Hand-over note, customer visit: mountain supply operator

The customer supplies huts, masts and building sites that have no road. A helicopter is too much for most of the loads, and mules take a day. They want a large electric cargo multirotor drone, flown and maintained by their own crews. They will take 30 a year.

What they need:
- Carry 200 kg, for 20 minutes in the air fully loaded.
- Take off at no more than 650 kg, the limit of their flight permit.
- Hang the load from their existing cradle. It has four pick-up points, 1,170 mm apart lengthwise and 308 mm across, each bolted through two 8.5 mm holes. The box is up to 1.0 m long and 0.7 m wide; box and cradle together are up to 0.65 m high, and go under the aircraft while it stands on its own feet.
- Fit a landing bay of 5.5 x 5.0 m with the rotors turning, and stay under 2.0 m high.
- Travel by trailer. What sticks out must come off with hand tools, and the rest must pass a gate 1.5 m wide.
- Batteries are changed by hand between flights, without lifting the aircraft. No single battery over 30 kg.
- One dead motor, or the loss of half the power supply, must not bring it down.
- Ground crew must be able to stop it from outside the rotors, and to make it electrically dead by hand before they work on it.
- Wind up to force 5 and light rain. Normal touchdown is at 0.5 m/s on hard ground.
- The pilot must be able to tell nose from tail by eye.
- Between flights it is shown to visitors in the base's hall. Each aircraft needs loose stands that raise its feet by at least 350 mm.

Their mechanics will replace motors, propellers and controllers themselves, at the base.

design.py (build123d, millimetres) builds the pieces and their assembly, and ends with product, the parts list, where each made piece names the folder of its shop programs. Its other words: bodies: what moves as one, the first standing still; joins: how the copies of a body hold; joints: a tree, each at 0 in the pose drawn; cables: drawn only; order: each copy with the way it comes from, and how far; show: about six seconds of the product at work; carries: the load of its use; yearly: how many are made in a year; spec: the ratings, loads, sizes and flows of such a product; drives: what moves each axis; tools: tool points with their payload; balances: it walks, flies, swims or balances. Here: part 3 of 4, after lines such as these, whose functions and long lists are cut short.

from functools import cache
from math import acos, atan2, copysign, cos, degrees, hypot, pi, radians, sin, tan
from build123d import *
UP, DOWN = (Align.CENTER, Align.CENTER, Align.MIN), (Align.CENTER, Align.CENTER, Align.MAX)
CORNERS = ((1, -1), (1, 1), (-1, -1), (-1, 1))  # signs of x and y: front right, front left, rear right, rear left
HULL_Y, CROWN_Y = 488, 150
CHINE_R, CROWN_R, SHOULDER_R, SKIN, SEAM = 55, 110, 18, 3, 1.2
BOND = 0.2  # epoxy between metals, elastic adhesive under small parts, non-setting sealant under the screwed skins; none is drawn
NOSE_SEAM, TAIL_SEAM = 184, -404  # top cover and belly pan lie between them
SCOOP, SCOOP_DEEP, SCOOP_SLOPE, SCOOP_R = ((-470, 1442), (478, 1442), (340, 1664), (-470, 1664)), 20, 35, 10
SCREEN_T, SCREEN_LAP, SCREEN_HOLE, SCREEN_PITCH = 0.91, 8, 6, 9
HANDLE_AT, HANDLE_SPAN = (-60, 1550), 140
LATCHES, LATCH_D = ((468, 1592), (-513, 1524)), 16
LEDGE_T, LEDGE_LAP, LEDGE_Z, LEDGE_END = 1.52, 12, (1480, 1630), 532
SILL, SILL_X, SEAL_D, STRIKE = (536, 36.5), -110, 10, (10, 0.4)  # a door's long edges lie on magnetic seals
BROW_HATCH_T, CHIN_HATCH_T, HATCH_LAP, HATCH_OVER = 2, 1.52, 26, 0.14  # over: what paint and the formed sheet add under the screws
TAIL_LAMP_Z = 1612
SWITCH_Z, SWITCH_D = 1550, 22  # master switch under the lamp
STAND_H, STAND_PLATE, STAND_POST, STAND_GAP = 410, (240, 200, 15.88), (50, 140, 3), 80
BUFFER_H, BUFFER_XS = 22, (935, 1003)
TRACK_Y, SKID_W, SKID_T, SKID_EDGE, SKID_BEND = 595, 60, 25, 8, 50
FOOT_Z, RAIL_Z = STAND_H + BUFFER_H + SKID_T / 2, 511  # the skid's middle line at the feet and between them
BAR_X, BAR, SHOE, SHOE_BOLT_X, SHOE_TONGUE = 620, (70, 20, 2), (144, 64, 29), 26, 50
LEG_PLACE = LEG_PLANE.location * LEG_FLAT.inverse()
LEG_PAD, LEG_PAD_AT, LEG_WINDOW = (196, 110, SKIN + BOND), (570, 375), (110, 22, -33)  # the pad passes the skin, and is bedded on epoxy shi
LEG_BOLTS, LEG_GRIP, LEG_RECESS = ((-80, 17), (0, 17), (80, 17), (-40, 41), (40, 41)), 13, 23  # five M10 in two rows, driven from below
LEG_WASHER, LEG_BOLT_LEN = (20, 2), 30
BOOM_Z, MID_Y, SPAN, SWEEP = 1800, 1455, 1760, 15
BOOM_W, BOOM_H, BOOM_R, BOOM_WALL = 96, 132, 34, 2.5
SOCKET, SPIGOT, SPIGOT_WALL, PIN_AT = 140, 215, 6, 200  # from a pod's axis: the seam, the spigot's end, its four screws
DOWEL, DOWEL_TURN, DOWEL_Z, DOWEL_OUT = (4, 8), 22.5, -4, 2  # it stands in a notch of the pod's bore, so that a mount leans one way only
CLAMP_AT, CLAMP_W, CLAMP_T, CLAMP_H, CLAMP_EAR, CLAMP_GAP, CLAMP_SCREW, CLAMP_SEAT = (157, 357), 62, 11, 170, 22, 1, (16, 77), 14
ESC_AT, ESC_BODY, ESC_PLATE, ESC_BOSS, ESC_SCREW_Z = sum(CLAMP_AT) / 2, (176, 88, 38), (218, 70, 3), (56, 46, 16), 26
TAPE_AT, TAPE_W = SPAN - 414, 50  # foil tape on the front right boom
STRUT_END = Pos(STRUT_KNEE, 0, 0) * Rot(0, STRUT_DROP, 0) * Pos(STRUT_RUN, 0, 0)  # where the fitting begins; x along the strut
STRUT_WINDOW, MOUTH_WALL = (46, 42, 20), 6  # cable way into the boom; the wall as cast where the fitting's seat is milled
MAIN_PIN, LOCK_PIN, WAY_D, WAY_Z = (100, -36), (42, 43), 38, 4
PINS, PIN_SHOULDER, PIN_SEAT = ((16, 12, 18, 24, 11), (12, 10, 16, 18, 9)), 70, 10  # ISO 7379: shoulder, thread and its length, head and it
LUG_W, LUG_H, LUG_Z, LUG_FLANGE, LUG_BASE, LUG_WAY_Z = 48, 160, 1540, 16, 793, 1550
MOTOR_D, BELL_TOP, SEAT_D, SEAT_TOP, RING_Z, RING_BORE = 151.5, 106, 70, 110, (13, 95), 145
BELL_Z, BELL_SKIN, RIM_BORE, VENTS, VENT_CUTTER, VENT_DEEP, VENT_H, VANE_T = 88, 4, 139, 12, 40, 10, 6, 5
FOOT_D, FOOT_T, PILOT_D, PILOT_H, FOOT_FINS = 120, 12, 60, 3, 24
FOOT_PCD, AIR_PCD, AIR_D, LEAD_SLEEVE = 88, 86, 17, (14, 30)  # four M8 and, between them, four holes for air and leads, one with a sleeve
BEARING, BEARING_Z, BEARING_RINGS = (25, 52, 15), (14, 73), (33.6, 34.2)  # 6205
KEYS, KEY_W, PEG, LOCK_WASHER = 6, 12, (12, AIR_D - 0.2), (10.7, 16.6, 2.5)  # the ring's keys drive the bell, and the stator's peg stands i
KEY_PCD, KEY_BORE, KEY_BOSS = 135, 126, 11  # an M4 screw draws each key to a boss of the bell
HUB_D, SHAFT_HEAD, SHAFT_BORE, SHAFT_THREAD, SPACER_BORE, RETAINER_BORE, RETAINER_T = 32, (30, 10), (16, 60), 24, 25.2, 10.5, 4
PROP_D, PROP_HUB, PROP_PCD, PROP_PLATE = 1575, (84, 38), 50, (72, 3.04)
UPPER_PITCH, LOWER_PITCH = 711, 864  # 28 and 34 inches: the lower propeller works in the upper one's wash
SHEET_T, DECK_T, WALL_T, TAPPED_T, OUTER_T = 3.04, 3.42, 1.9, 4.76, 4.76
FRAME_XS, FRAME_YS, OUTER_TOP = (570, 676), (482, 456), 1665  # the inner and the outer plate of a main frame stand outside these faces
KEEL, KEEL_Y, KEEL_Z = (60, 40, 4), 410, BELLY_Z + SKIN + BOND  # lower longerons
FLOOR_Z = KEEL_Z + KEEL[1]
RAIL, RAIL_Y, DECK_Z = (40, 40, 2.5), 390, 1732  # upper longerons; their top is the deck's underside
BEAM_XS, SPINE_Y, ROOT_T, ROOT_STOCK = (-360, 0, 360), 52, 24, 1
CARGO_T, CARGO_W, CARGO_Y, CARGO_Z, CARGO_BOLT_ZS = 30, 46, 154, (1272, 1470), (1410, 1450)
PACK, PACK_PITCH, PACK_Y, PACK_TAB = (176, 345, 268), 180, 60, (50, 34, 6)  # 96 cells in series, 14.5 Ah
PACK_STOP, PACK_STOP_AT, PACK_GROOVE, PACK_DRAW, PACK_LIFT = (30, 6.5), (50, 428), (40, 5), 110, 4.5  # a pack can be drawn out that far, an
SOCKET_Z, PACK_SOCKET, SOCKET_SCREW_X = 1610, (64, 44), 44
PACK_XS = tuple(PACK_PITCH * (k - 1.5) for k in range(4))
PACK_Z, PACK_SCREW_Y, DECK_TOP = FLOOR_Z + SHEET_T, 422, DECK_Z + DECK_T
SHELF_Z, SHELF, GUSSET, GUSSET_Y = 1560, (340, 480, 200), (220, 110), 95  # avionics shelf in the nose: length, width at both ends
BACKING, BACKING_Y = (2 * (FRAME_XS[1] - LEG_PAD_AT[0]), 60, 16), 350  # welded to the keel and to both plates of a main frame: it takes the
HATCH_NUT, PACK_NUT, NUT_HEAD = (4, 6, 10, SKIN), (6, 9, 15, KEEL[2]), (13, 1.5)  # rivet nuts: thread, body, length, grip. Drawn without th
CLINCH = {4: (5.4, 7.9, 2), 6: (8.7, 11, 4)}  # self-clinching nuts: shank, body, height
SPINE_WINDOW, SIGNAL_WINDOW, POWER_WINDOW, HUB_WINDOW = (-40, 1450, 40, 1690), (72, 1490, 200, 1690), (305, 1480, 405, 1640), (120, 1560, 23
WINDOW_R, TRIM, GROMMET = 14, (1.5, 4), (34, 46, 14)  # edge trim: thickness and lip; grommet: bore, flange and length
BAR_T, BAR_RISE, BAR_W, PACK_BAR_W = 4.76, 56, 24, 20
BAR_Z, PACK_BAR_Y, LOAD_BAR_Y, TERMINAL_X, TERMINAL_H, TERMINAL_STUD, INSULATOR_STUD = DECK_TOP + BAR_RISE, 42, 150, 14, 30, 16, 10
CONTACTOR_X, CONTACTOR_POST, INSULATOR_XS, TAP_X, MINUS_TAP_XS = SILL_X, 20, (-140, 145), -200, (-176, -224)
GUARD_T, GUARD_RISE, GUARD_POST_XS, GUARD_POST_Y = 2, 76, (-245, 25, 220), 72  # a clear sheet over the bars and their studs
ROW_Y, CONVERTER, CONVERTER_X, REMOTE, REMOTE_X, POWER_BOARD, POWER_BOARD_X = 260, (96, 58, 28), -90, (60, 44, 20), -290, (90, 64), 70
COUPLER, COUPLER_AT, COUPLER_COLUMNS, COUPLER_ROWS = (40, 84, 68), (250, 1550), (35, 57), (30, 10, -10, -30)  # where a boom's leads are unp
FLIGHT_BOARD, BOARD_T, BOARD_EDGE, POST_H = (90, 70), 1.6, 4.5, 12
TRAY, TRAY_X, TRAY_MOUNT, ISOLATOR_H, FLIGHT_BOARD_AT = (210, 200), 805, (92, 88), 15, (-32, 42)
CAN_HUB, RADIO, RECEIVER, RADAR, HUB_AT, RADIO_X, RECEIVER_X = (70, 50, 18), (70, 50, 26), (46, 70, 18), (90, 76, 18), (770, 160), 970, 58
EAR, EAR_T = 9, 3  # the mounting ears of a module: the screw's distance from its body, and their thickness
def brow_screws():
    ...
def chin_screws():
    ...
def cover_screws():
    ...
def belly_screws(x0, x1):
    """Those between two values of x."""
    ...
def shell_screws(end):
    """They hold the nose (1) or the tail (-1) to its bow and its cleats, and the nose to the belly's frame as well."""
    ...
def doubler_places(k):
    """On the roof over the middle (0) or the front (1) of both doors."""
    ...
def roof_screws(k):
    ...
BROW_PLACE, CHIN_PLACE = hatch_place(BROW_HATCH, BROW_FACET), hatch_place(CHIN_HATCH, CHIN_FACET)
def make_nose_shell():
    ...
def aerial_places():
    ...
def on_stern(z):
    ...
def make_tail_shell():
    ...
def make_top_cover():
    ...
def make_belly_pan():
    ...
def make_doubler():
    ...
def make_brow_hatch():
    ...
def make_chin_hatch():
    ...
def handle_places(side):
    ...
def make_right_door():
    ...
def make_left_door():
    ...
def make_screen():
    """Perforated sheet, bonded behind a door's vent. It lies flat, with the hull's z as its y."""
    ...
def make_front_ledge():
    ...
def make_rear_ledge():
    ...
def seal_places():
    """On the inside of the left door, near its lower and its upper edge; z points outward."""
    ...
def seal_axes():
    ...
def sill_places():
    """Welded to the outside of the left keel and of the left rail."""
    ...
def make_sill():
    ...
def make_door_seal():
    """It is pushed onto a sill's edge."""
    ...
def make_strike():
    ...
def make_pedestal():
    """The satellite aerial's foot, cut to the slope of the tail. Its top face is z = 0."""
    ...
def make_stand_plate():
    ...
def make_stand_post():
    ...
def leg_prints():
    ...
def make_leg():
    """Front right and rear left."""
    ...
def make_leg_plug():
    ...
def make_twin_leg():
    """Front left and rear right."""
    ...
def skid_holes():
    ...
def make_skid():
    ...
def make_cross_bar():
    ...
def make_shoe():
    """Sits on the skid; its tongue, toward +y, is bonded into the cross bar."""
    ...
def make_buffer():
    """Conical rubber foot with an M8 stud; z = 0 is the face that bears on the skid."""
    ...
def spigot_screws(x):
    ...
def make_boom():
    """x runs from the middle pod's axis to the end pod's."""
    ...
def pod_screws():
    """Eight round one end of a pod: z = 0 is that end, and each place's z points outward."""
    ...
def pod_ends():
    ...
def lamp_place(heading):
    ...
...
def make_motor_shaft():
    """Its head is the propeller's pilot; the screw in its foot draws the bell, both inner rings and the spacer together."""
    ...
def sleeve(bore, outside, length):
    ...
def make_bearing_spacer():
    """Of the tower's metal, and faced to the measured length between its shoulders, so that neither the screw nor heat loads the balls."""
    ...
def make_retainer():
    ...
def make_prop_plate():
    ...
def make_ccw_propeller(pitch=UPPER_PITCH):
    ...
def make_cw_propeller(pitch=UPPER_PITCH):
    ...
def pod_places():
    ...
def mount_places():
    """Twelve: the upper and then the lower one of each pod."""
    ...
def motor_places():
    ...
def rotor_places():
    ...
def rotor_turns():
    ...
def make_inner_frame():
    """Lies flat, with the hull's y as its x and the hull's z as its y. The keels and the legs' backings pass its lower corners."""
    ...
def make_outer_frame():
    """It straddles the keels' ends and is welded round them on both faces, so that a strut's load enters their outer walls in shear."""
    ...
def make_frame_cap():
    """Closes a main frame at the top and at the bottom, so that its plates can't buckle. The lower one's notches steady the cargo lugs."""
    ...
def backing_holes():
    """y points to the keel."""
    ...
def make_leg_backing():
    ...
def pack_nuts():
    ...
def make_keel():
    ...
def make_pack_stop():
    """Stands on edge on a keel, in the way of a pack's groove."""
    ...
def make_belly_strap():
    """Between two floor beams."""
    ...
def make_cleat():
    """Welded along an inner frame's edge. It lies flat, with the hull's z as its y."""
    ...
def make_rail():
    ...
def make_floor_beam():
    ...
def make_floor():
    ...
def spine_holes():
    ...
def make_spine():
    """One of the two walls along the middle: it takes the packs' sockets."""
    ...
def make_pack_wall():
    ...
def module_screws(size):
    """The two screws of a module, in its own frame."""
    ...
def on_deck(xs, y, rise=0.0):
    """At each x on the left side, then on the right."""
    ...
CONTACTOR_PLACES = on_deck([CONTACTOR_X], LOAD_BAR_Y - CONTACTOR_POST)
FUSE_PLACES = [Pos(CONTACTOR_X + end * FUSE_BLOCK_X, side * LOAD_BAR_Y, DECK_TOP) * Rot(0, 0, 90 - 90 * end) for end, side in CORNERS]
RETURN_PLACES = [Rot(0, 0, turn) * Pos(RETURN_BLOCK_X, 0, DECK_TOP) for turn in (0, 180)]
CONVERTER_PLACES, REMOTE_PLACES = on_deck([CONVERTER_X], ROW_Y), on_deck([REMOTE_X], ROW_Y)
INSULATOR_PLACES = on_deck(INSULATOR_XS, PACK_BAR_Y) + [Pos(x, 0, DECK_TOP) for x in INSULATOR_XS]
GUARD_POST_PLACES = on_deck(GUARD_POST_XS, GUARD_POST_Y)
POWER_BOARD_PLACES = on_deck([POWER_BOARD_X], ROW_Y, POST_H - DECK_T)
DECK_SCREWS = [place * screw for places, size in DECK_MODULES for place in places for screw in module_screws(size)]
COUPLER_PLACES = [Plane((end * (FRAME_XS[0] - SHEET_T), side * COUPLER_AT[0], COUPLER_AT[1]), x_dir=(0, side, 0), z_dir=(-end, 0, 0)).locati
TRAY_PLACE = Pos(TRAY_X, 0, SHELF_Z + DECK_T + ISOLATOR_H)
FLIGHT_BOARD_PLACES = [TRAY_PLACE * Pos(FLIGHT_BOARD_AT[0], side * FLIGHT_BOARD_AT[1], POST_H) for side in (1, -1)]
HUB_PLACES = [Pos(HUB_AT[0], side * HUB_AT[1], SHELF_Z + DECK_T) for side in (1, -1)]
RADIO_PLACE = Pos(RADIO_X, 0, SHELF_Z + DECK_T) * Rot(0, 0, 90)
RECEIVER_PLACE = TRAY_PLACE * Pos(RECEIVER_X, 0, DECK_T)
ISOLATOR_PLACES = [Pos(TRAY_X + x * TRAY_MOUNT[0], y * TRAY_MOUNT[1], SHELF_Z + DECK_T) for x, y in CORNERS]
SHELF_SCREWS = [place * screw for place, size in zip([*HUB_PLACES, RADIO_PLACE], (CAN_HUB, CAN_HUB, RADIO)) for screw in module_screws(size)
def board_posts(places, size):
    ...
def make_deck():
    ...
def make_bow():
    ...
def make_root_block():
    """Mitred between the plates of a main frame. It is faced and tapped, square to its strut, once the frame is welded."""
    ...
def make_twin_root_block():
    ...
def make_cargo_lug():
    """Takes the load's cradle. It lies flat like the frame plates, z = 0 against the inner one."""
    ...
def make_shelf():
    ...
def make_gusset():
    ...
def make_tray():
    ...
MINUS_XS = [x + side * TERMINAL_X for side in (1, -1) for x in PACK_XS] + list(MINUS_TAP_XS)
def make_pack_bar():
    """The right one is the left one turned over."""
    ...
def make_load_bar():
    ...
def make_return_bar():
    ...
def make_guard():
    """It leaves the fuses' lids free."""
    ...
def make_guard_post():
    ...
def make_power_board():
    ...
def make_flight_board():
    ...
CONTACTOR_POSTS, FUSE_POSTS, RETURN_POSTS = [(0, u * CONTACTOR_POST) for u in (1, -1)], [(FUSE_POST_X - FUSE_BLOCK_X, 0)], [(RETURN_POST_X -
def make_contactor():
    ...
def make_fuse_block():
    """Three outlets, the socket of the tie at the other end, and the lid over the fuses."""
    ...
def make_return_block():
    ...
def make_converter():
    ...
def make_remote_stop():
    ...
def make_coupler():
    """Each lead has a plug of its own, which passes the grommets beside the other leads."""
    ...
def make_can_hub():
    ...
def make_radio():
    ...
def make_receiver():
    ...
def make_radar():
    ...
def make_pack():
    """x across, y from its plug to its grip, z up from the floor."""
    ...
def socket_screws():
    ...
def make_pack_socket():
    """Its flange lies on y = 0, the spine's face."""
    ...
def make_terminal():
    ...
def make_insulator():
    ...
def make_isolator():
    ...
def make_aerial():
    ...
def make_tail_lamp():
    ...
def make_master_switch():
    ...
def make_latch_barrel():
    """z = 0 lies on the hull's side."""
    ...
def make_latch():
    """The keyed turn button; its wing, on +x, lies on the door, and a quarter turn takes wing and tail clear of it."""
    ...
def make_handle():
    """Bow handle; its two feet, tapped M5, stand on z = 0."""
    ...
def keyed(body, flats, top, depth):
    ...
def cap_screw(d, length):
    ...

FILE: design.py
@cache
def button_screw(d, length):
    head, flats = 1.9 * d, {4: 2.5, 5: 3}[d]
    return keyed(turned((0, -length), (d - 1, -length), (d, 0.5 - length), (d, 0), (head, 0), (head, 0.08 * d), (0.9 * head, 0.22 * d), (0.41 * head, 0.55 * d), (0, 0.55 * d)), flats, 0.55 * d, 0.33 * d)


@cache
def skin_screw():
    with BuildPart() as screw:
        add(button_screw(4, 10))
        add(sleeve(3.5, 9.4, 0.8))
    return screw.part


@cache
def leg_bolt():
    """z = 0 is its washer's underside."""
    with BuildPart() as bolt:
        add(sleeve(9, *LEG_WASHER))
        add(Pos(0, 0, LEG_WASHER[1]) * cap_screw(10, LEG_BOLT_LEN))
    return bolt.part


@cache
def dowel_pin(d, length):
    return turned((0, 0), (0.8 * d, 0), (d, 0.1 * d), (d, length - 0.1 * d), (0.8 * d, length), (0, length))


@cache
def lock_nut(d):
    flats, hexagon, height = {8: (13, 6.8, 9.2)}[d]
    with BuildPart() as nut:
        with BuildSketch():
            RegularPolygon(flats / 2, 6, major_radius=False)
        extrude(amount=hexagon)
        Cylinder(flats / 2 - 0.5, height, align=UP)
        Hole(d / 2)
    return nut.part


@cache
def clinch_nut(d):
    shank, body, height = CLINCH[d]
    return turned((d, -0.9), (shank, -0.9), (shank, 0), (body, 0), (body, height), (d, height))


@cache
def rivet_nut(size, head=None):
    """z = 0 is the wall's face; it is tapped from behind the wall on. Without a head of its own it lies flush."""
    d, body, length, grip = size
    rim = ((d + 0.5, head[1]), head, (head[0], 0)) if head else ((d + 0.5, 0),)
    return turned(*rim, (body, 0), (body, -length), (d, -length), (d, -grip), (d + 0.5, -grip))


@cache
def make_grommet():
    bore, flange, length = GROMMET
    return turned((bore + 2, 2), (flange, 2), (flange, 0), (WAY_D, 0), (WAY_D, -length), (bore, -length), (bore, 1))


def edge_trim(width, height, radius=WINDOW_R, wall=SHEET_T):
    """Lines a window; its lip lies on z = 0."""
    thick, lip = TRIM
    with BuildPart() as trim:
        for grow, amount in ((lip, thick), (0, -wall)):
            with BuildSketch():
                RectangleRounded(width + 2 * grow, height + 2 * grow, radius + grow)
                RectangleRounded(width - 2 * thick, height - 2 * thick, radius - thick, mode=Mode.SUBTRACT)
            extrude(amount=amount)
    return trim.part


def window_trim(window, wall=SHEET_T):
    x0, y0, x1, y1 = window
    return edge_trim(x1 - x0, y1 - y0, wall=wall)


@cache
def insert(d, length):
    return turned((d, 0), (d + 1, 0), (d + 1, -length), (d, -length))


# ---- Where the copies stand. Turned half round, the front right corner is the rear left one ----
def times(*lists):
    """Every place of the last list in every place of those before."""
    return [a * b for a in lists[0] for b in times(*lists[1:])] if lists[1:] else list(lists[0])


def twin_place(place):
    """The same place on the other side."""
    plane = Plane(place)
    return Plane(*[(v.X, -v.Y, v.Z) for v in (plane.origin, plane.x_dir, plane.z_dir)]).location


def both_doors(places):
    """What is placed for the left door, first for the right one and then for the left."""
    return times([Pos(SILL_X, 0) * HALF_TURN * Pos(-SILL_X, 0), HERE], places)


HERE, HALF_TURN, FLIP = Location(), Rot(0, 0, 180), Rot(180, 0, 0)
TWICE, FACING_X, FACING_Y = [HERE, HALF_TURN], Plane.YZ.location, Plane.XZ.location
BOOMS, STRUTS, PODS, MOUNTS, MOTORS, ROTORS, TURNS = boom_places(), strut_places(), pod_places(), mount_places(), motor_places(), rotor_places(), rotor_turns()
FITTINGS = times(STRUTS, [STRUT_END])
STANDS = [Pos(end * sum(BUFFER_XS) / 2, side * TRACK_Y) * Rot(0, 0, 90 if (end, side) == (1, 1) else 0) for end, side in CORNERS]
SKIDS = [Pos(0, side * TRACK_Y) for side in (-1, 1)]
SHOES = [Pos(end * BAR_X, side * TRACK_Y, RAIL_Z + SKID_T / 2) * Rot(0, 0, 90 + 90 * side) for end, side in CORNERS]
TWIN_LEG_PLACE = twin_place(LEG_PLACE)
LEG_PLUGS = times([LEG_PLACE], leg_prints(), [Pos(0, 0, -SHEET_T)])
TWIN_LEG_PLUGS = [twin_place(place) for place in LEG_PLUGS]
BACKINGS = [Pos(end * LEG_PAD_AT[0], side * BACKING_Y, KEEL_Z) * Rot(0, 0, 90 - 90 * side) for end, side in CORNERS]
KEELS = times(TWICE, [Pos(0, -KEEL_Y, KEEL_Z + KEEL[1] / 2)])
PACKS = times(TWICE, [Pos(x, PACK_Y, PACK_Z) for x in PACK_XS])
PACK_SOCKETS = times(TWICE, [Pos(x, SPINE_Y + SHEET_T, SOCKET_Z) for x in PACK_XS])
MID_BANDS, END_BANDS = [Pos(x, 0, 0) for x in CLAMP_AT], [Pos(SPAN - x, 0, 0) * HALF_TURN for x in CLAMP_AT]
CLAMPS = times(BOOMS, MID_BANDS + END_BANDS)
CLAMP_CAPS, CLAMP_BACKS = (times(BOOMS, bands, [HALF_TURN]) for bands in (MID_BANDS, END_BANDS))
LATCH_PLACES = [Pos(x, side * HULL_Y, z) * Rot(-90 * side, 0, 180 * (x > 0)) for side in (-1, 1) for x, z in LATCHES]
ESCS = times(BOOMS, [Pos(x, side * (BOOM_W / 2 + CLAMP_T), 0) * Rot(-90 * side, 0, 180 * (x == ESC_AT)) for x, side in ((SPAN - ESC_AT, -1), (SPAN - ESC_AT, 1), (ESC_AT, 1))])
BOWS = [Pos(x, 0, 0) for x in (NOSE_SEAM, TAIL_SEAM)]
BOARD_POSTS = board_posts(POWER_BOARD_PLACES, POWER_BOARD) + board_posts(FLIGHT_BOARD_PLACES, FLIGHT_BOARD)
TERMINALS, TAP_FUSES = on_deck(PACK_XS, PACK_BAR_Y, BAR_RISE) + [Pos(x, 0, BAR_Z) for x in MINUS_XS], on_deck([TAP_X], PACK_BAR_Y, BAR_RISE)
AERIALS = aerial_places()
PROP_SEATS = times(ROTORS, [Pos(0, 0, SEAT_TOP + PROP_HUB[1] / 2)])
PROPS = [seat * (FLIP if k % 2 else HERE) for k, seat in enumerate(PROP_SEATS)]
PROP_KINDS = [(("Lower " if k % 2 else "") + ("anticlockwise" if turn > 0 else "clockwise") + " propeller").capitalize() for k, turn in enumerate(TURNS)]


def inside_side(side, y, thickness):
    """For a flat piece drawn in x and z that lies against the inside of a wall at y."""
    return Pos(0, y if side > 0 else thickness - y, 0) * FACING_Y


def in_window(window, x, sides=(1, -1)):
    """The middle of a window in a frame plate's face at x, looking aft."""
    y0, z0, y1, z1 = window
    return [Pos(x, side * (y0 + y1) / 2, (z0 + z1) / 2) * HALF_TURN * FACING_X for side in sides]


def lead_turn(k):
    """The air hole of motor k through which its leads go: the one furthest from its controller."""
    return max((0, 90, 180, 270), key=lambda turn: ((MOUNTS[k] * Rot(0, 0, turn) * Pos(AIR_PCD / 2, 0)).position - ESCS[motor_esc(k)].position).length)


def motor_esc(k):
    """End pods: the outer controller drives the upper motor. Middle pods: one controller on each span."""
    return 3 * (k // 2) + k % 2 if k < 8 else 3 * (2, 0, 1, 3)[k - 8] + 2


PLACES = {
    "Stand plate": times(STANDS, [HERE, Pos(0, 0, STAND_H - STAND_PLATE[2])]),
    "Stand post": times(STANDS, TWICE, [Pos(-(STAND_GAP + STAND_POST[0]) / 2, 0, STAND_H / 2)]),
    "Front right leg": [LEG_PLACE], "Front left leg": [TWIN_LEG_PLACE], "Rear right leg": [HALF_TURN * TWIN_LEG_PLACE], "Rear left leg": [HALF_TURN * LEG_PLACE],
    "Front leg plug": LEG_PLUGS + TWIN_LEG_PLUGS, "Rear leg plug": times([HALF_TURN], TWIN_LEG_PLUGS + LEG_PLUGS),
    "Leg backing": BACKINGS, "Leg bolt": times(BACKINGS, [Pos(x, y, -LEG_GRIP) * FLIP for x, y, _ in backing_holes()]),
    "Pack nut": times(KEELS, pack_nuts()),
    "Pack stop": times(KEELS, [Pos(x - PACK_STOP_AT[0], KEEL_Y - PACK_STOP_AT[1], KEEL[1] / 2) * FACING_Y for x in PACK_XS]),
    "Skid": SKIDS,
    "Buffer": times(SKIDS, skid_holes()[:4], [Pos(0, 0, -SKID_T)]),
    "Buffer nut": times(SKIDS, skid_holes()[:4]),
    "Cross bar": [Pos(end * BAR_X, 0, RAIL_Z + SKID_T / 2 + SHOE[2] / 2) for end in (1, -1)],
    "Shoe": SHOES,
    "Shoe insert": times(SHOES, [Pos(u * SHOE_BOLT_X, 0) * FLIP for u in (1, -1)]),
    "Shoe screw": times(SHOES, [Pos(u * SHOE_BOLT_X, 0, -SKID_T) * FLIP for u in (1, -1)]),
    "Keel": KEELS,

    "Floor beam": [Pos(x, 0, KEEL_Z + RAIL[1] / 2) for x in BEAM_XS],
    "Belly strap": times(TWICE, [Pos(0, 0, KEEL_Z)]),
    "Cleat": times(TWICE, [inside_side(side, HULL_Y - SKIN - BOND, TAPPED_T) for side in (-1, 1)]),
    "Sill": both_doors(sill_places()), "Door seal": both_doors(seal_axes()), "Door strike": both_doors(seal_places()),
    "Inner frame": times(TWICE, [Pos(FRAME_XS[0] - SHEET_T, 0, 0) * FACING_X]),
    "Outer frame": times(TWICE, [Pos(FRAME_XS[1], 0, 0) * FACING_X]),
    "Frame cap": times(TWICE, [Pos(0, 0, z) for z in (KEEL_Z, OUTER_TOP - SHEET_T)]),
    "Root block": [STRUTS[0], STRUTS[3]], "Twin root block": STRUTS[1:3],
    "Floor": [Pos(0, 0, FLOOR_Z)],
    "Spine": times(TWICE, [Pos(0, SPINE_Y + SHEET_T, 0) * FACING_Y]),
    "Socket nut": times(TWICE, [Pos(x, SPINE_Y, z) * FACING_Y for x, z, _ in spine_holes()]),
    "Pack wall": times(TWICE, [Pos(PACK_PITCH * k - WALL_T / 2, 0, 0) * FACING_X for k in range(-2, 3)]),
    "Rail": times(TWICE, [Pos(0, RAIL_Y, DECK_Z - RAIL[1] / 2)]),
    "Deck": [Pos(0, 0, DECK_Z)],
    "Bow": BOWS,
    "Shelf": [Pos(0, 0, SHELF_Z)],
    "Gusset": [Pos(FRAME_XS[1] + OUTER_T, side * GUSSET_Y + SHEET_T / 2, SHELF_Z) * FACING_Y for side in (1, -1)],
    "Cargo lug": times(TWICE, [Pos(FRAME_XS[0], side * CARGO_Y, 0) * FACING_X for side in (1, -1)]),
    "Cargo bolt": times(TWICE, [Pos(FRAME_XS[0] - SHEET_T, side * CARGO_Y, z) * Rot(0, -90, 0) for side in (1, -1) for z in CARGO_BOLT_ZS]),
    "Nose shell": [HERE], "Tail shell": [HERE], "Top cover": [HERE], "Belly pan": [HERE], "Brow hatch": [BROW_PLACE], "Chin hatch": [CHIN_PLACE],
    "Cover screw": cover_screws(), "Skin screw": shell_screws(1) + shell_screws(-1) + belly_screws(TAIL_SEAM, NOSE_SEAM),
    "Roof doubler": times(doubler_places(0) + doubler_places(1), [Pos(0, 0, -SKIN - SHEET_T)]), "Roof screw": roof_screws(0) + roof_screws(1),
    "Hatch nut": brow_screws() + chin_screws(),
    "Hatch screw": times(brow_screws(), [Pos(0, 0, BOND + BROW_HATCH_T + HATCH_OVER)]) + times(chin_screws(), [Pos(0, 0, CHIN_HATCH_T)]),
    "Right door": [HERE], "Left door": [HERE],
    "Screen": [inside_side(side, HULL_Y - SCOOP_DEEP - SKIN - BOND, SCREEN_T) for side in (-1, 1)],
    "Front ledge": [inside_side(side, HULL_Y - SKIN - 0.1, LEDGE_T) for side in (-1, 1)],
    "Rear ledge": [inside_side(side, HULL_Y - SKIN - 0.1, LEDGE_T) for side in (-1, 1)],
    "Latch barrel": LATCH_PLACES, "Latch": LATCH_PLACES,
    "Handle": [handle_places(side)[0] * Pos(HANDLE_SPAN / 2, 0) for side in (-1, 1)],
    "Handle screw": times(handle_places(-1) + handle_places(1), [Pos(0, 0, -SKIN) * FLIP]),
    "Pedestal": AERIALS[:1], "Aerial": AERIALS, "Tail lamp": [on_stern(TAIL_LAMP_Z)], "Master switch": [on_stern(SWITCH_Z)], "Radar": [CHIN_PLACE],
    "Pack": PACKS, "Pack screw": times(PACKS, [Pos(0, PACK_SCREW_Y - PACK_Y, PACK_TAB[2])]),
    "Pack socket": PACK_SOCKETS, "Socket screw": times(PACK_SOCKETS, socket_screws()),
    "Pack bar": [Pos(0, 0, BAR_Z), Pos(0, 0, BAR_Z + BAR_T) * FLIP], "Load bar": on_deck([CONTACTOR_X], LOAD_BAR_Y, BAR_RISE), "Return bar": [Pos(0, 0, BAR_Z)],
    "Terminal": TERMINALS, "Tap fuse": TAP_FUSES,
    "Guard post": GUARD_POST_PLACES, "Guard": [Pos(0, 0, DECK_TOP + GUARD_RISE)], "Guard screw": times(GUARD_POST_PLACES, [Pos(0, 0, GUARD_RISE + GUARD_T)]),
    "Boom coupler": COUPLER_PLACES, "Coupler screw": times(COUPLER_PLACES, module_screws(COUPLER)),
    "Coupler nut": times(COUPLER_PLACES, module_screws(COUPLER), [Pos(0, 0, -EAR_T - SHEET_T) * FLIP]),
    "Terminal nut": times(TERMINALS + TAP_FUSES, [Pos(0, 0, BAR_T)]), "Deck nut": times(INSULATOR_PLACES, [Pos(0, 0, -DECK_T) * FLIP]),
    "Insulator": INSULATOR_PLACES, "Insulator screw": times(INSULATOR_PLACES, [Pos(0, 0, BAR_RISE + BAR_T)]),
    "Contactor": CONTACTOR_PLACES, "Fuse block": FUSE_PLACES, "Return block": RETURN_PLACES, "Converter": CONVERTER_PLACES, "Remote stop": REMOTE_PLACES,
    "Bar screw": [place * Pos(x, y, BAR_RISE + BAR_T) for places, posts in ((CONTACTOR_PLACES, CONTACTOR_POSTS), (FUSE_PLACES, FUSE_POSTS), (RETURN_PLACES, RETURN_POSTS))
                  for place in places for x, y in posts],
    "Module screw": DECK_SCREWS + SHELF_SCREWS + times([RECEIVER_PLACE], module_screws(RECEIVER)),
    "Power board": POWER_BOARD_PLACES, "Flight board": FLIGHT_BOARD_PLACES,
    "Standoff": times(BOARD_POSTS, [Pos(0, 0, -POST_H)]), "Board screw": times(BOARD_POSTS, [Pos(0, 0, BOARD_T)]),
    "Isolator": ISOLATOR_PLACES, "Tray": [TRAY_PLACE], "Tray screw": times(ISOLATOR_PLACES, [Pos(0, 0, ISOLATOR_H + DECK_T)]),
    "CAN hub": HUB_PLACES, "Radio": [RADIO_PLACE], "Receiver": [RECEIVER_PLACE],
    "Spine trim": times(TWICE, in_window(SPINE_WINDOW, FRAME_XS[0] - SHEET_T, (1,))), "Hub trim": in_window(HUB_WINDOW, FRAME_XS[1]),
    "Signal trim": in_window(SIGNAL_WINDOW, FRAME_XS[0] - SHEET_T), "Power trim": times(TWICE, in_window(POWER_WINDOW, FRAME_XS[0] - SHEET_T)),
    "Boom trim": times(STRUTS, [Pos(BOOM_W / 2, 0) * FACING_X]),
    "Grommet": times(STRUTS, [Pos(LUG_BASE + ROOT_T, 0, LUG_WAY_Z - BOOM_Z) * FACING_X]) + times(FITTINGS, [Pos(0, 0, WAY_Z) * Rot(0, -90, 0)]),
    "Front lug": STRUTS[:2], "Rear lug": STRUTS[2:], "Lug bolt": times(STRUTS, lug_bolts()),
    "Front right fairing": STRUTS[:1], "Front left fairing": STRUTS[1:2], "Rear right fairing": STRUTS[2:3], "Rear left fairing": STRUTS[3:],
    "Front strut": FITTINGS[:2], "Rear strut": FITTINGS[2:], "Strut fitting": FITTINGS, "Fitting screw": times(FITTINGS, fitting_screws()),
    "Main pin": times(FITTINGS, pin_places()[:1]), "Lock pin": times(FITTINGS, pin_places()[1:]),
    "Front boom": BOOMS[:2], "Rear boom": BOOMS[2:], "Tape": [BOOMS[0] * Pos(TAPE_AT, 0, 0)],
    "Spigot screw": times(BOOMS, spigot_screws(PIN_AT) + spigot_screws(SPAN - PIN_AT)),
    "Front pod": PODS[:2], "Rear pod": PODS[2:4], "Middle pod": PODS[4:],
    "Pod lamp": [place * lamp_place((FRONT_POD, REAR_POD, MID_POD)[k // 2][1]) for k, place in enumerate(PODS)],
    "Clamp": CLAMPS, "Clamp cap": CLAMP_CAPS, "Clamp back": CLAMP_BACKS, "Clamp screw": times(CLAMPS, clamp_screws()),
    "Controller insert": times(CLAMPS + CLAMP_BACKS, clamp_taps()),
    "Speed controller": ESCS, "Controller screw": times(ESCS, esc_screws()),
    "Motor mount": MOUNTS, "Mount dowel": times(MOUNTS, [dowel_place() * FLIP]),
    "Pod screw": times([end for place in PODS for end in sorted(times([place], pod_ends()), key=lambda end: -end.position.Z)], pod_screws()),
    "Motor base": MOTORS, "Foot screw": times(MOTORS, foot_screws()),
    "Stator": [place * Rot(0, 0, lead_turn(k)) for k, place in enumerate(MOTORS)],
    "Lead sleeve": [place * Rot(0, 0, lead_turn(k)) * Pos(AIR_PCD / 2, 0, FOOT_T - LEAD_SLEEVE[1]) for k, place in enumerate(MOTORS)],
    "Outer ring": times(MOTORS, [Pos(0, 0, z) for z in BEARING_Z]), "Inner ring": times(MOTORS, [Pos(0, 0, z) for z in BEARING_Z]),
    "Bearing spacer": times(MOTORS, [Pos(0, 0, BEARING_Z[0] + BEARING[2])]),
    "Bell": ROTORS, "Magnet ring": ROTORS, "Motor shaft": ROTORS, "Ring screw": times(ROTORS, round_z(KEY_PCD, KEYS, BELL_TOP)),
    "Retainer": times(MOTORS, [Pos(0, 0, BEARING_Z[0] - RETAINER_T)]), "Lock washer": times(MOTORS, [Pos(0, 0, BEARING_Z[0] - RETAINER_T) * FLIP]),
    "Shaft screw": times(MOTORS, [Pos(0, 0, BEARING_Z[0] - RETAINER_T - LOCK_WASHER[2]) * FLIP]),
    **{kind: [place for place, own in zip(PROPS, PROP_KINDS) if own == kind] for kind in PROP_KINDS},
    "Propeller plate": times(PROP_SEATS, [Pos(0, 0, PROP_HUB[1] / 2)]),
    "Propeller screw": times(PROP_SEATS, round_z(PROP_PCD, 4, PROP_HUB[1] / 2 + PROP_PLATE[1], 45)),
}


def copies(name, piece):
    return [place * piece for place in PLACES[name]]


if __name__ == "__main__":
    assembly = Compound(children=[
        *copies("Stand plate", make_stand_plate()),  # Stand plate
        *copies("Stand post", make_stand_post()),  # Stand post
        *copies("Front right leg", make_leg()),  # Front right leg
        *copies("Front left leg", make_twin_leg()),  # Front left leg
        *copies("Rear right leg", make_twin_leg()),  # Rear right leg
        *copies("Rear left leg", make_leg()),  # Rear left leg
        *copies("Front leg plug", make_leg_plug()),  # Front leg plug
        *copies("Rear leg plug", make_leg_plug()),  # Rear leg plug
        *copies("Leg bolt", leg_bolt()),  # Leg bolt
        *copies("Leg backing", make_leg_backing()),  # Leg backing
        *copies("Skid", make_skid()),  # Skid
        *copies("Buffer", make_buffer()),  # Buffer
        *copies("Buffer nut", lock_nut(8)),  # Buffer nut
        *copies("Cross bar", make_cross_bar()),  # Cross bar
        *copies("Shoe", make_shoe()),  # Shoe
        *copies("Shoe insert", insert(8, 16)),  # Shoe insert
        *copies("Shoe screw", cap_screw(8, 40)),  # Shoe screw
        *copies("Keel", make_keel()),  # Keel
        *copies("Pack nut", rivet_nut(PACK_NUT, NUT_HEAD)),  # Pack nut
        *copies("Pack stop", make_pack_stop()),  # Pack stop
        *copies("Floor beam", make_floor_beam()),  # Floor beam
        *copies("Belly strap", make_belly_strap()),  # Belly strap
        *copies("Cleat", make_cleat()),  # Cleat
        *copies("Sill", make_sill()),  # Sill
        *copies("Door seal", make_door_seal()),  # Door seal
        *copies("Inner frame", make_inner_frame()),  # Inner frame
        *copies("Outer frame", make_outer_frame()),  # Outer frame
        *copies("Frame cap", make_frame_cap()),  # Frame cap
        *copies("Root block", make_root_block()),  # Root block
        *copies("Twin root block", make_twin_root_block()),  # Twin root block
        *copies("Floor", make_floor()),  # Floor
        *copies("Spine", make_spine()),  # Spine
        *copies("Socket nut", clinch_nut(4)),  # Socket nut
        *copies("Pack wall", make_pack_wall()),  # Pack wall
        *copies("Rail", make_rail()),  # Rail
        *copies("Deck", make_deck()),  # Deck
        *copies("Deck nut", clinch_nut(6)),  # Deck nut
        *copies("Bow", make_bow()),  # Bow
        *copies("Shelf", make_shelf()),  # Shelf
        *copies("Gusset", make_gusset()),  # Gusset
        *copies("Cargo lug", make_cargo_lug()),  # Cargo lug
        *copies("Cargo bolt", cap_screw(10, 25)),  # Cargo bolt
        *copies("Nose shell", make_nose_shell()),  # Nose shell
        *copies("Tail shell", make_tail_shell()),  # Tail shell
        *copies("Top cover", make_top_cover()),  # Top cover
        *copies("Belly pan", make_belly_pan()),  # Belly pan
        *copies("Brow hatch", make_brow_hatch()),  # Brow hatch
        *copies("Chin hatch", make_chin_hatch()),  # Chin hatch
        *copies("Cover screw", skin_screw()),  # Cover screw
        *copies("Skin screw", skin_screw()),  # Skin screw
        *copies("Roof doubler", make_doubler()),  # Roof doubler
        *copies("Roof screw", button_screw(4, 8)),  # Roof screw
        *copies("Hatch nut", rivet_nut(HATCH_NUT)),  # Hatch nut
        *copies("Hatch screw", button_screw(4, 12)),  # Hatch screw
        *copies("Right door", make_right_door()),  # Right door
        *copies("Left door", make_left_door()),  # Left door
        *copies("Screen", make_screen()),  # Screen
        *copies("Door strike", make_strike()),  # Door strike
        *copies("Front ledge", make_front_ledge()),  # Front ledge
        *copies("Rear ledge", make_rear_ledge()),  # Rear ledge
        *copies("Latch barrel", make_latch_barrel()),  # Latch barrel
        *copies("Latch", make_latch()),  # Latch
        *copies("Handle", make_handle()),  # Handle
        *copies("Handle screw", button_screw(5, 12)),  # Handle screw
        *copies("Pedestal", make_pedestal()),  # Pedestal
        *copies("Aerial", make_aerial()),  # Aerial
        *copies("Tail lamp", make_tail_lamp()),  # Tail lamp
        *copies("Master switch", make_master_switch()),  # Master switch
        *copies("Radar", make_radar()),  # Radar
        *copies("Pack", make_pack()),  # Pack
        *copies("Pack screw", cap_screw(6, 25)),  # Pack screw
        *copies("Pack socket", make_pack_socket()),  # Pack socket
        *copies("Socket screw", cap_screw(4, 10)),  # Socket screw
        *copies("Pack bar", make_pack_bar()),  # Pack bar
        *copies("Load bar", make_load_bar()),  # Load bar
        *copies("Return bar", make_return_bar()),  # Return bar
        *copies("Terminal", make_terminal()),  # Terminal
        *copies("Tap fuse", make_terminal()),  # Tap fuse
        *copies("Terminal nut", lock_nut(8)),  # Terminal nut
        *copies("Insulator", make_insulator()),  # Insulator
        *copies("Insulator screw", cap_screw(6, 16)),  # Insulator screw
        *copies("Contactor", make_contactor()),  # Contactor
        *copies("Fuse block", make_fuse_block()),  # Fuse block
        *copies("Return block", make_return_block()),  # Return block
        *copies("Converter", make_converter()),  # Converter
        *copies("Remote stop", make_remote_stop()),  # Remote stop
        *copies("Guard post", make_guard_post()),  # Guard post
        *copies("Guard", make_guard()),  # Guard
        *copies("Guard screw", cap_screw(4, 10)),  # Guard screw
        *copies("Boom coupler", make_coupler()),  # Boom coupler
        *copies("Coupler screw", cap_screw(4, 10)),  # Coupler screw
        *copies("Coupler nut", clinch_nut(4)),  # Coupler nut
        *copies("Bar screw", cap_screw(10, 20)),  # Bar screw
        *copies("Module screw", cap_screw(4, 8)),  # Module screw
        *copies("Power board", make_power_board()),  # Power board
        *copies("Flight board", make_flight_board()),  # Flight board
        *copies("Standoff", sleeve(3, 4.2, POST_H)),  # Standoff
        *copies("Board screw", cap_screw(3, 6)),  # Board screw
        *copies("Isolator", make_isolator()),  # Isolator
        *copies("Tray", make_tray()),  # Tray
        *copies("Tray screw", cap_screw(4, 10)),  # Tray screw
        *copies("CAN hub", make_can_hub()),  # CAN hub
        *copies("Radio", make_radio()),  # Radio
        *copies("Receiver", make_receiver()),  # Receiver
        *copies("Spine trim", window_trim(SPINE_WINDOW)),  # Spine trim
        *copies("Signal trim", window_trim(SIGNAL_WINDOW)),  # Signal trim
        *copies("Power trim", window_trim(POWER_WINDOW)),  # Power trim
        *copies("Hub trim", window_trim(HUB_WINDOW, OUTER_T)),  # Hub trim
        *copies("Boom trim", edge_trim(*STRUT_WINDOW, BOOM_WALL)),  # Boom trim
        *copies("Grommet", make_grommet()),  # Grommet
        *copies("Front lug", make_strut_lug()),  # Front lug
        *copies("Rear lug", make_strut_lug()),  # Rear lug
        *copies("Lug bolt", cap_screw(8, 40)),  # Lug bolt
        *copies("Front right fairing", make_fairing()),  # Front right fairing
        *copies("Front left fairing", make_twin_fairing()),  # Front left fairing
        *copies("Rear right fairing", make_twin_fairing()),  # Rear right fairing
        *copies("Rear left fairing", make_fairing()),  # Rear left fairing
        *copies("Front strut", make_strut()),  # Front strut
        *copies("Rear strut", make_strut()),  # Rear strut
        *copies("Strut fitting", make_strut_fitting()),  # Strut fitting
        *copies("Fitting screw", button_screw(5, 12)),  # Fitting screw
        *copies("Main pin", shoulder_screw(*PINS[0])),  # Main pin
        *copies("Lock pin", shoulder_screw(*PINS[1])),  # Lock pin
        *copies("Front boom", make_boom()),  # Front boom
        *copies("Rear boom", make_boom()),  # Rear boom
        *copies("Tape", make_tape()),  # Tape
        *copies("Spigot screw", button_screw(5, 8)),  # Spigot screw
        *copies("Front pod", make_front_pod()),  # Front pod
        *copies("Rear pod", make_rear_pod()),  # Rear pod
        *copies("Middle pod", make_mid_pod()),  # Middle pod
        *copies("Pod lamp", make_pod_lamp()),  # Pod lamp
        *copies("Clamp", make_clamp()),  # Clamp
        *copies("Clamp cap", make_clamp_cap()),  # Clamp cap
        *copies("Clamp back", make_clamp_back()),  # Clamp back
        *copies("Controller insert", insert(4, 8)),  # Controller insert
        *copies("Clamp screw", cap_screw(5, 25)),  # Clamp screw
        *copies("Speed controller", make_esc()),  # Speed controller
        *copies("Controller screw", cap_screw(4, 12)),  # Controller screw
        *copies("Motor mount", make_motor_mount()),  # Motor mount
        *copies("Mount dowel", dowel_pin(*DOWEL)),  # Mount dowel
        *copies("Pod screw", cap_screw(5, 12)),  # Pod screw
        *copies("Motor base", make_motor_base()),  # Motor base
        *copies("Foot screw", cap_screw(8, 20)),  # Foot screw
        *copies("Stator", make_stator()),  # Stator
        *copies("Lead sleeve", sleeve(LEAD_SLEEVE[0], AIR_D, LEAD_SLEEVE[1])),  # Lead sleeve
        *copies("Outer ring", sleeve(BEARING_RINGS[1], *BEARING[1:])),  # Outer ring
        *copies("Inner ring", sleeve(BEARING[0], BEARING_RINGS[0], BEARING[2])),  # Inner ring
        *copies("Bearing spacer", make_bearing_spacer()),  # Bearing spacer
        *copies("Bell", make_bell()),  # Bell
        *copies("Magnet ring", make_magnet_ring()),  # Magnet ring
        *copies("Ring screw", button_screw(4, 16)),  # Ring screw
        *copies("Motor shaft", make_motor_shaft()),  # Motor shaft
        *copies("Retainer", make_retainer()),  # Retainer
        *copies("Lock washer", sleeve(*LOCK_WASHER)),  # Lock washer
        *copies("Shaft screw", cap_screw(10, 25)),  # Shaft screw
        *copies("Anticlockwise propeller", make_ccw_propeller()),  # Anticlockwise propeller
        *copies("Clockwise propeller", make_cw_propeller()),  # Clockwise propeller
        *copies("Lower anticlockwise propeller", make_ccw_propeller(LOWER_PITCH)),  # Lower anticlockwise propeller
        *copies("Lower clockwise propeller", make_cw_propeller(LOWER_PITCH)),  # Lower clockwise propeller
        *copies("Propeller plate", make_prop_plate()),  # Propeller plate
        *copies("Propeller screw", cap_screw(6, 55)),  # Propeller screw
    ])


# ---- The product ----
ALU, CAST, STEEL, NYLON = "aluminium 6061-T6", "aluminium A356", "mild steel S235", "PA6-GF30"
RED, WHITE, COAL, BARE, BLACK, CARBON = "#e01408 paint", "white paint", "#2b2d33 paint", "aluminium", "black plastic", "#26272a plastic"
COAL_PLASTIC, LIGHT_GREY = "#2b2d33 plastic", "#9aa3b0 paint"
PLUS_COAT = "#e8600a paint"  # insulating epoxy over the tin; the bars stay bare where they are screwed down
TURN_LATCH = "keyed quarter-turn latch with detents, 16 mm barrel with spring clip"
MOTOR = "frameless outrunner motor 151.5 mm, 36 slots, 42 magnets, 400 V 28 kW"
EDGE_TRIM = "self-adhesive rubber edge trim 5.5 x 4.5, cut to length"


def made(folder, material, finish):
    return {"folder": folder, "material": material, "finish": finish}


def bought(name):
    return {"bought": name}


def unit(name, grams, finish, **more):
    return {"bought": name, "grams": grams, "finish": finish, **more}


def xyz(vector):
    return [round(v, 4) for v in vector]


def thread(male, d, start, end):
    return {"male": male, "d": d, "pitch": {4: 0.7, 5: 0.8, 6: 1, 8: 1.25, 10: 1.5, 12: 1.75}[d], "from": xyz(start), "to": xyz(end)}


def taps(places, d, depth):
    return [thread(False, d, place.position, (place * Pos(0, 0, -depth)).position) for place in places]


def nut_thread(size):
    d, _, length, grip = size
    return taps([Pos(0, 0, -grip)], d, length - grip)


def post_taps(posts):
    return taps([Pos(x, y, BAR_RISE) for x, y in posts], 10, 18)


def pin(d, screw, length, *_, grams):
    return unit(f"shoulder screw ISO 7379 {d} x {PIN_SHOULDER}, M{screw} with locking patch", grams, "blackened steel", material="alloy steel 42CrMo4",
                threads=[thread(True, screw, (0, 0, -PIN_SHOULDER), (0, 0, -PIN_SHOULDER - length))])


SKIN_SCREW = unit("flanged button screw ISO 7380-2 M4 x 10", 1.4, "stainless steel", threads=[thread(True, 4, (0, 0, 0), (0, 0, -10))])
TERMINAL_THREAD = [thread(True, 8, (0, 0, 0), (0, 0, TERMINAL_STUD))]
PIECES = {
    "Stand plate": made("stand_plate", STEEL, RED),
    "Stand post": made("stand_post", STEEL, RED),
    "Front right leg": made("leg", CAST, RED),
    "Front left leg": made("twin_leg", CAST, RED),
    "Rear right leg": made("twin_leg", CAST, WHITE),
    "Rear left leg": made("leg", CAST, WHITE),
    "Front leg plug": made("leg_plug", ALU, RED),
    "Rear leg plug": made("leg_plug", ALU, WHITE),
    "Leg bolt": unit("socket screw M10 x 30, 10.9, with captive washer", 33, "blackened steel", threads=[thread(True, 10, (0, 0, 0), (0, 0, LEG_WASHER[1] - LEG_BOLT_LEN))]),
    "Leg backing": made("leg_backing", ALU, BARE),
    "Skid": made("skid", ALU, RED),
    "Buffer": unit("conical rubber buffer 46 x 22 with M8 stud", 55, "black rubber", material="rubber NR", threads=[thread(True, 8, (0, 0, 0), (0, 0, SKID_T + 13))]),
    "Buffer nut": bought("ISO7040 M8"),
    "Cross bar": made("cross_bar", ALU, RED),
    "Shoe": made("shoe", "PA12", RED),
    "Shoe insert": bought("INSERT M8x16"),
    "Shoe screw": bought("ISO4762 M8x40"),
    "Keel": made("keel", ALU, BARE),
    "Pack nut": unit("knurled steel blind rivet nut M6, flat head", 5, "zinc steel", threads=nut_thread(PACK_NUT)),
    "Pack stop": made("pack_stop", ALU, BARE),
    "Floor beam": made("floor_beam", ALU, BARE),
    "Belly strap": made("belly_strap", ALU, BARE),
    "Cleat": made("cleat", ALU, BARE),
    "Sill": made("sill", ALU, BARE),
    "Door seal": unit("push-on magnetic edge seal 10 mm, 100 N a metre, cut to length", 70, "black rubber", material="EPDM"),
    "Inner frame": made("inner_frame", ALU, BARE),
    "Outer frame": made("outer_frame", ALU, BARE),
    "Frame cap": made("frame_cap", ALU, BARE),
    "Root block": made("root_block", ALU, BARE),
    "Twin root block": made("twin_root_block", ALU, BARE),
    "Floor": made("floor", ALU, BARE),
    "Spine": made("spine", ALU, BARE),
    "Socket nut": bought("CLINCH M4"),
    "Pack wall": made("pack_wall", ALU, BARE),
    "Rail": made("rail", ALU, BARE),
    "Deck": made("deck", ALU, BARE),
    "Deck nut": bought("CLINCH M6"),
    "Bow": made("bow", "aluminium 6061-T4", BARE),
    "Shelf": made("shelf", ALU, BARE),
    "Gusset": made("gusset", ALU, BARE),
    "Cargo lug": made("cargo_lug", "aluminium 7075-T6", BARE),
    "Cargo bolt": bought("ISO4762 M10x25"),
    "Nose shell": made("nose_shell", "PA6", RED),
    "Tail shell": made("tail_shell", "PA6", WHITE),

    "Top cover": made("top_cover", "ABS", WHITE),
    "Belly pan": made("belly_pan", "ABS", RED),
    "Brow hatch": made("brow_hatch", "ABS", RED),
    "Chin hatch": made("chin_hatch", "aluminium 5052-H32", RED),
    "Cover screw": SKIN_SCREW,
    "Skin screw": SKIN_SCREW,
    "Roof doubler": made("roof_doubler", ALU, BARE),
    "Roof screw": bought("ISO7380 M4x8"),
    "Hatch nut": unit("knurled steel blind rivet nut M4, flush head", 1.5, "zinc steel", threads=nut_thread(HATCH_NUT)),
    "Hatch screw": bought("ISO7380 M4x12"),
    "Right door": made("right_door", "ABS", RED),
    "Left door": made("left_door", "ABS", RED),
    "Screen": made("screen", "aluminium 5052-H32", RED),
    "Door strike": unit("self-adhesive steel tape 10 x 0.4, cut to length", 17, "zinc steel"),
    "Front ledge": made("front_ledge", "aluminium 5052-H32", BARE),
    "Rear ledge": made("rear_ledge", "aluminium 5052-H32", BARE),
    "Latch barrel": unit(TURN_LATCH, 35, "zinc"),
    "Latch": unit(TURN_LATCH, 25, BLACK),
    "Handle": unit("bow handle, 140 mm centres, M5", 70, BLACK, threads=taps([Pos(u * HANDLE_SPAN / 2, 0) * FLIP for u in (1, -1)], 5, 12)),
    "Handle screw": bought("ISO7380 M5x12"),
    "Pedestal": made("pedestal", "PA12", "black paint"),
    "Aerial": unit("GNSS antenna, four constellations, with adhesive base", 140, "white plastic"),
    "Tail lamp": unit("LED tail lamp, two circuits of 12 V 3 W, with adhesive base", 50, "grey plastic"),
    "Master switch": unit("key switch 22 mm, two poles, 24 V 1 A, with panel clip", 55, BLACK),
    "Radar": unit("radar altimeter 24 GHz 12 V 2 W, CAN", 110, BLACK),
    "Pack": unit("lithium battery pack 96S 355 V 14.5 Ah in a hard case with a groove below, with BMS, thermistors, 150 A fuse, precharged contactor and blind-mate plug", 25000, "dark grey plastic"),
    "Pack screw": bought("ISO4762 M6x25"),
    "Pack socket": unit("blind-mate battery socket 150 A 600 V with CAN and wake pins, its contacts floating 2 mm", 170, "orange plastic"),
    "Socket screw": bought("ISO4762 M4x10"),
    "Pack bar": made("pack_bar", "copper", PLUS_COAT),
    "Load bar": made("load_bar", "copper", PLUS_COAT),
    "Return bar": made("return_bar", "copper", "tin"),
    "Terminal": unit("keyed power plug and socket 150 A 600 V, M8 stud", 40, "orange plastic", threads=TERMINAL_THREAD),
    "Tap fuse": unit("stud-mounted fuse 2 A 600 V DC with keyed socket, M8", 35, "orange plastic", threads=TERMINAL_THREAD),
    "Terminal nut": bought("ISO7040 M8"),
    "Insulator": unit("bus bar insulator 56 mm, M6", 45, "red plastic", threads=[thread(True, 6, (0, 0, 0), (0, 0, -INSULATOR_STUD)), *taps([Pos(0, 0, BAR_RISE)], 6, 12)]),
    "Insulator screw": bought("ISO4762 M6x16"),
    "Contactor": unit("DC contactor 500 A 900 V with precharge relay, coil 12 V 4 W", 520, BLACK, threads=post_taps(CONTACTOR_POSTS)),
    "Fuse block": unit("fuse block with three 100 A 600 V DC fuses under a lid, and keyed sockets", 450, "dark grey plastic", threads=post_taps(FUSE_POSTS)),
    "Return block": unit("terminal block 500 A 600 V with six keyed sockets", 300, BLACK, threads=post_taps(RETURN_POSTS)),
    "Converter": unit("isolated DC-DC converter 400 V to 12 V 100 W", 260, BARE),
    "Remote stop": unit("radio stop receiver with built-in antenna and NC relay, 12 V 1 W", 70, BLACK),
    "Guard post": unit("nylon pillar 12 x 76, M4", 10, "white plastic", threads=[thread(True, 4, (0, 0, 0), (0, 0, -6)), *taps([Pos(0, 0, GUARD_RISE)], 4, 10)]),
    "Guard": made("guard", "PC", "clear"),
    "Guard screw": bought("ISO4762 M4x10"),
    "Boom coupler": unit("coupler with keyed touch-proof sockets: six poles of 100 A 600 V, two of CAN", 260, "orange plastic"),
    "Coupler screw": bought("ISO4762 M4x10"),
    "Coupler nut": bought("CLINCH M4"),
    "Bar screw": bought("ISO4762 M10x20"),
    "Module screw": bought("ISO4762 M4x8"),
    "Power board": made("power_board", "FR4", "green"),
    "Flight board": made("flight_board", "FR4", "green"),
    "Standoff": bought("STANDOFF M3x12"),
    "Board screw": bought("ISO4762 M3x6"),
    "Isolator": unit("rubber vibration isolator 18 x 15, M4", 9, "black rubber", threads=[thread(True, 4, (0, 0, 0), (0, 0, -DECK_T)), *taps([Pos(0, 0, ISOLATOR_H)], 4, 7)]),
    "Tray": made("tray", ALU, BARE),
    "Tray screw": bought("ISO4762 M4x10"),
    "CAN hub": unit("CAN hub with eight isolated, short-circuit-proof ports, 12 V 1 W", 60, BLACK),
    "Radio": unit("command and telemetry radio with built-in antenna and two isolated ports, 12 V 8 W", 130, BLACK),
    "Receiver": unit("dual-antenna RTK GNSS receiver 12 V 2 W, two CAN ports", 70, BLACK),
    "Spine trim": unit(EDGE_TRIM, 9, "black rubber", material="EPDM"),
    "Signal trim": unit(EDGE_TRIM, 7, "black rubber", material="EPDM"),
    "Power trim": unit(EDGE_TRIM, 9, "black rubber", material="EPDM"),
    "Hub trim": unit(EDGE_TRIM, 5, "black rubber", material="EPDM"),
    "Boom trim": unit(EDGE_TRIM, 4, "black rubber", material="EPDM"),
    "Grommet": unit("ribbed push-in rubber cable grommet 38 x 34", 6, "black rubber", material="EPDM"),
    "Front lug": made("strut_lug", "aluminium 7075-T6", RED),
    "Rear lug": made("strut_lug", "aluminium 7075-T6", WHITE),
    "Lug bolt": bought("ISO4762 M8x40"),
    "Front right fairing": made("fairing", "PA12", RED),
    "Front left fairing": made("twin_fairing", "PA12", RED),
    "Rear right fairing": made("twin_fairing", "PA12", WHITE),
    "Rear left fairing": made("fairing", "PA12", WHITE),
    "Front strut": made("strut", CAST, RED),
    "Rear strut": made("strut", CAST, WHITE),
    "Strut fitting": made("strut_fitting", "aluminium 7075-T6", BARE),
    "Fitting screw": bought("ISO7380 M5x12"),
    "Main pin": pin(*PINS[0], grams=160),
    "Lock pin": pin(*PINS[1], grams=88),
    "Front boom": made("boom", ALU, RED),
    "Rear boom": made("boom", ALU, WHITE),
    "Tape": unit("aluminium foil tape 50 mm", 8, "light grey plastic", flexible=True),
    "Spigot screw": bought("ISO7380 M5x8"),
    "Front pod": made("front_pod", CAST, RED),
    "Rear pod": made("rear_pod", CAST, WHITE),
    "Middle pod": made("mid_pod", CAST, WHITE),
    "Pod lamp": unit("LED navigation lamp 12 V 2 W with adhesive base", 30, "#6b5418 plastic"),
    "Clamp": made("clamp", NYLON, COAL_PLASTIC),
    "Clamp cap": made("clamp_cap", NYLON, COAL_PLASTIC),
    "Clamp back": made("clamp_back", NYLON, COAL_PLASTIC),
    "Controller insert": bought("INSERT M4x8"),
    "Clamp screw": unit("thread-forming socket screw for plastics 5 x 25", 4, "blackened steel", threads=[{**thread(True, 5, (0, 0, 0), (0, 0, -25)), "pitch": -1.8}]),
    "Speed controller": unit("brushless motor speed controller 400 V 100 A, two isolated CAN ports, protected 12 V lamp output", 870, "black paint"),
    "Controller screw": bought("ISO4762 M4x12"),
    "Motor mount": made("motor_mount", ALU, BARE),
    "Mount dowel": bought("ISO2338 4x8"),
    "Pod screw": bought("ISO4762 M5x12"),
    "Motor base": made("motor_base", ALU, BARE),
    "Foot screw": bought("ISO4762 M8x20"),
    "Stator": unit(MOTOR, 2450, "copper"),
    "Lead sleeve": unit("silicone sleeve 17 x 14, cut to length", 3, "red rubber", material="silicone"),
    "Outer ring": bought("BEARING 6205"),
    "Inner ring": bought("BEARING 6205"),
    "Bearing spacer": made("bearing_spacer", ALU, BARE),
    "Bell": made("bell", ALU, BARE),
    "Magnet ring": unit(MOTOR, 1300, "chrome", threads=taps(round_z(KEY_PCD, KEYS, RING_Z[1]), 4, RING_Z[1] - BELL_Z)),
    "Ring screw": bought("ISO7380 M4x16"),
    "Motor shaft": made("motor_shaft", "alloy steel 42CrMo4", "steel"),
    "Retainer": made("retainer", "stainless steel 303", "stainless steel"),
    "Lock washer": unit("wedge-lock washer pair M10", 2.2, "zinc steel"),
    "Shaft screw": bought("ISO4762 M10x25"),
    "Anticlockwise propeller": unit("carbon propeller 62 x 28 inch, anticlockwise", 640, CARBON),
    "Clockwise propeller": unit("carbon propeller 62 x 28 inch, clockwise", 640, CARBON),
    "Lower anticlockwise propeller": unit("carbon propeller 62 x 34 inch, anticlockwise", 640, LIGHT_GREY),
    "Lower clockwise propeller": unit("carbon propeller 62 x 34 inch, clockwise", 640, LIGHT_GREY),
    "Propeller plate": made("prop_plate", ALU, COAL),
    "Propeller screw": bought("ISO4762 M6x55"),
}
PLACE = {f"{name}-{k + 1}": place for name, places in PLACES.items() for k, place in enumerate(places)}


def named(*names):
    return [f"{name}-{k + 1}" for name in names for k in range(len(PLACES[name]))]


def share(names, k, count):
    """The k-th of so many equal shares of the copies."""
    names = named(names) if isinstance(names, str) else names
    return names[k * len(names) // count:(k + 1) * len(names) // count]


def way_of(place, way=(0, 0, 1)):
    return (place * Pos(*way)).position - place.position


LEG_NAMES, FAIRING_NAMES = (named(*[f"{end} {side} {what}" for end in ("Front", "Rear") for side in ("right", "left")]) for what in ("leg", "fairing"))
LUG_NAMES, STRUT_NAMES, BOOM_NAMES, POD_NAMES = (named(f"Front {what}", f"Rear {what}") for what in ("lug", "strut", "boom", "pod"))
POD_NAMES += named("Middle pod")
BLOCK_NAMES = ["Root block-1", "Twin root block-1", "Twin root block-2", "Root block-2"]
PROP_NAMES = [f"{kind}-{PROP_KINDS[:k + 1].count(kind)}" for k, kind in enumerate(PROP_KINDS)]
STATIONS = [f"{pod} {level}" for pod in ("front right", "front left", "rear right", "rear left", "middle right", "middle left") for level in ("upper", "lower")]
FRAME_TRIMS = ("Spine trim", "Power trim")
SHELLS, DOORS = named("Nose shell", "Tail shell"), named("Right door", "Left door")
ROTOR_PIECES = ("Bell", "Magnet ring", "Ring screw", "Motor shaft", "Inner ring", "Bearing spacer", "Retainer", "Lock washer", "Shaft screw", "Propeller plate", "Propeller screw")
LATCH_JOINTS, DOOR_JOINTS = [f"{side} {end} latch" for side in ("right", "left") for end in ("front", "rear")], ["right door", "left door"]
BODIES = {f"{station} rotor": [PROP_NAMES[k], *[c for name in ROTOR_PIECES for c in share(name, k, 12)]] for k, station in enumerate(STATIONS)}
BODIES |= {latch: [f"Latch-{k + 1}"] for k, latch in enumerate(LATCH_JOINTS)}
BODIES |= {door: [DOORS[k], *[c for name in ("Screen", "Door strike", "Handle", "Handle screw") for c in share(name, k, 2)]] for k, door in enumerate(DOOR_JOINTS)}
BODIES = {"airframe": [c for c in PLACE if not any(c in body for body in BODIES.values())], **BODIES}


def joined(how, many, few):
    """Each of the many copies to its own one of the few."""
    many, few = (named(names) if isinstance(names, str) else names for names in (many, few))
    return [[a, few[k * len(few) // len(many)], how] for k, a in enumerate(many)]


def crossed(how, these, those):
    these, those = (named(names) if isinstance(names, str) else names for names in (these, those))
    return [[a, b, how] for a in these for b in those]


# Each boom side is bonded in a jig whose two lugs match the machined faces of the frame's root blocks
JOINS = [
    *[join for k in range(4) for join in crossed("weld", share("Stand post", k, 4), share("Stand plate", k, 4))],
    *joined("rests", "Buffer", [f"Stand plate-{2 * k + 2}" for k in (0, 2, 1, 3)]),
    *joined("weld", LEG_NAMES[::2] + LEG_NAMES[1::2], "Skid"), *joined("glue", "Shoe", "Cross bar"), *joined("press", "Shoe insert", "Shoe"),
    *crossed("weld", named("Floor beam", "Inner frame", "Outer frame", "Floor"), "Keel"), *crossed("weld", named("Floor beam", "Spine", "Pack wall"), "Floor"),
    *joined("weld", BLOCK_NAMES, "Inner frame"), *joined("weld", BLOCK_NAMES, "Outer frame"), *crossed("weld", named("Spine", "Rail"), named("Inner frame", "Deck")),
    *joined("weld", "Frame cap", "Inner frame"), *joined("weld", "Frame cap", "Outer frame"), *joined("crimp", "Pack nut", "Keel"), *joined("weld", "Pack stop", "Keel"),
    *joined("weld", "Leg backing", named("Keel") * 2), *joined("weld", "Leg backing", "Inner frame"), *joined("weld", "Leg backing", "Outer frame"),
    *joined("weld", named("Front leg plug", "Rear leg plug"), LEG_NAMES), *joined("weld", "Cleat", "Inner frame"), *joined("press", "Coupler nut", "Inner frame"),
    *crossed("weld", "Belly strap", ["Floor beam-2"]), *joined("weld", "Belly strap", ["Floor beam-3", "Floor beam-1"]),
    *joined("weld", "Sill", ["Keel-1", "Rail-2", "Keel-2", "Rail-1"]), *joined("glue", "Door seal", "Sill"), *joined("glue", "Door strike", DOORS),
    *joined("press", "Socket nut", "Spine"), *joined("press", "Deck nut", "Deck"), *joined("press", "Grommet", BLOCK_NAMES + named("Strut fitting")),
    *[join for trim in FRAME_TRIMS for join in joined("glue", trim, "Inner frame")], *joined("glue", "Boom trim", BOOM_NAMES),
    *joined("glue", "Signal trim", ["Inner frame-1"]), *joined("glue", "Hub trim", ["Outer frame-1"]),
    *joined("weld", "Pack wall", "Spine"), *joined("weld", "Pack wall", "Rail"), *crossed("weld", "Bow", "Rail"),
    *crossed("weld", named("Shelf", "Gusset"), ["Outer frame-1"]), *crossed("weld", "Gusset", "Shelf"),
    *joined("glue", named("Front ledge", "Rear ledge"), SHELLS), *joined("glue", "Screen", DOORS),
    *joined("crimp", "Hatch nut", "Nose shell"), *joined("clamp", "Latch barrel", SHELLS * 2), *joined("clamp", "Master switch", "Tail shell"),
    *joined("glue", named("Pedestal", "Tail lamp"), "Tail shell"), *joined("glue", "Aerial", named("Pedestal", "Top cover")), *joined("glue", "Radar", "Chin hatch"),
    *joined("press", share("Standoff", 0, 2), "Deck"), *joined("press", share("Standoff", 1, 2), "Tray"),
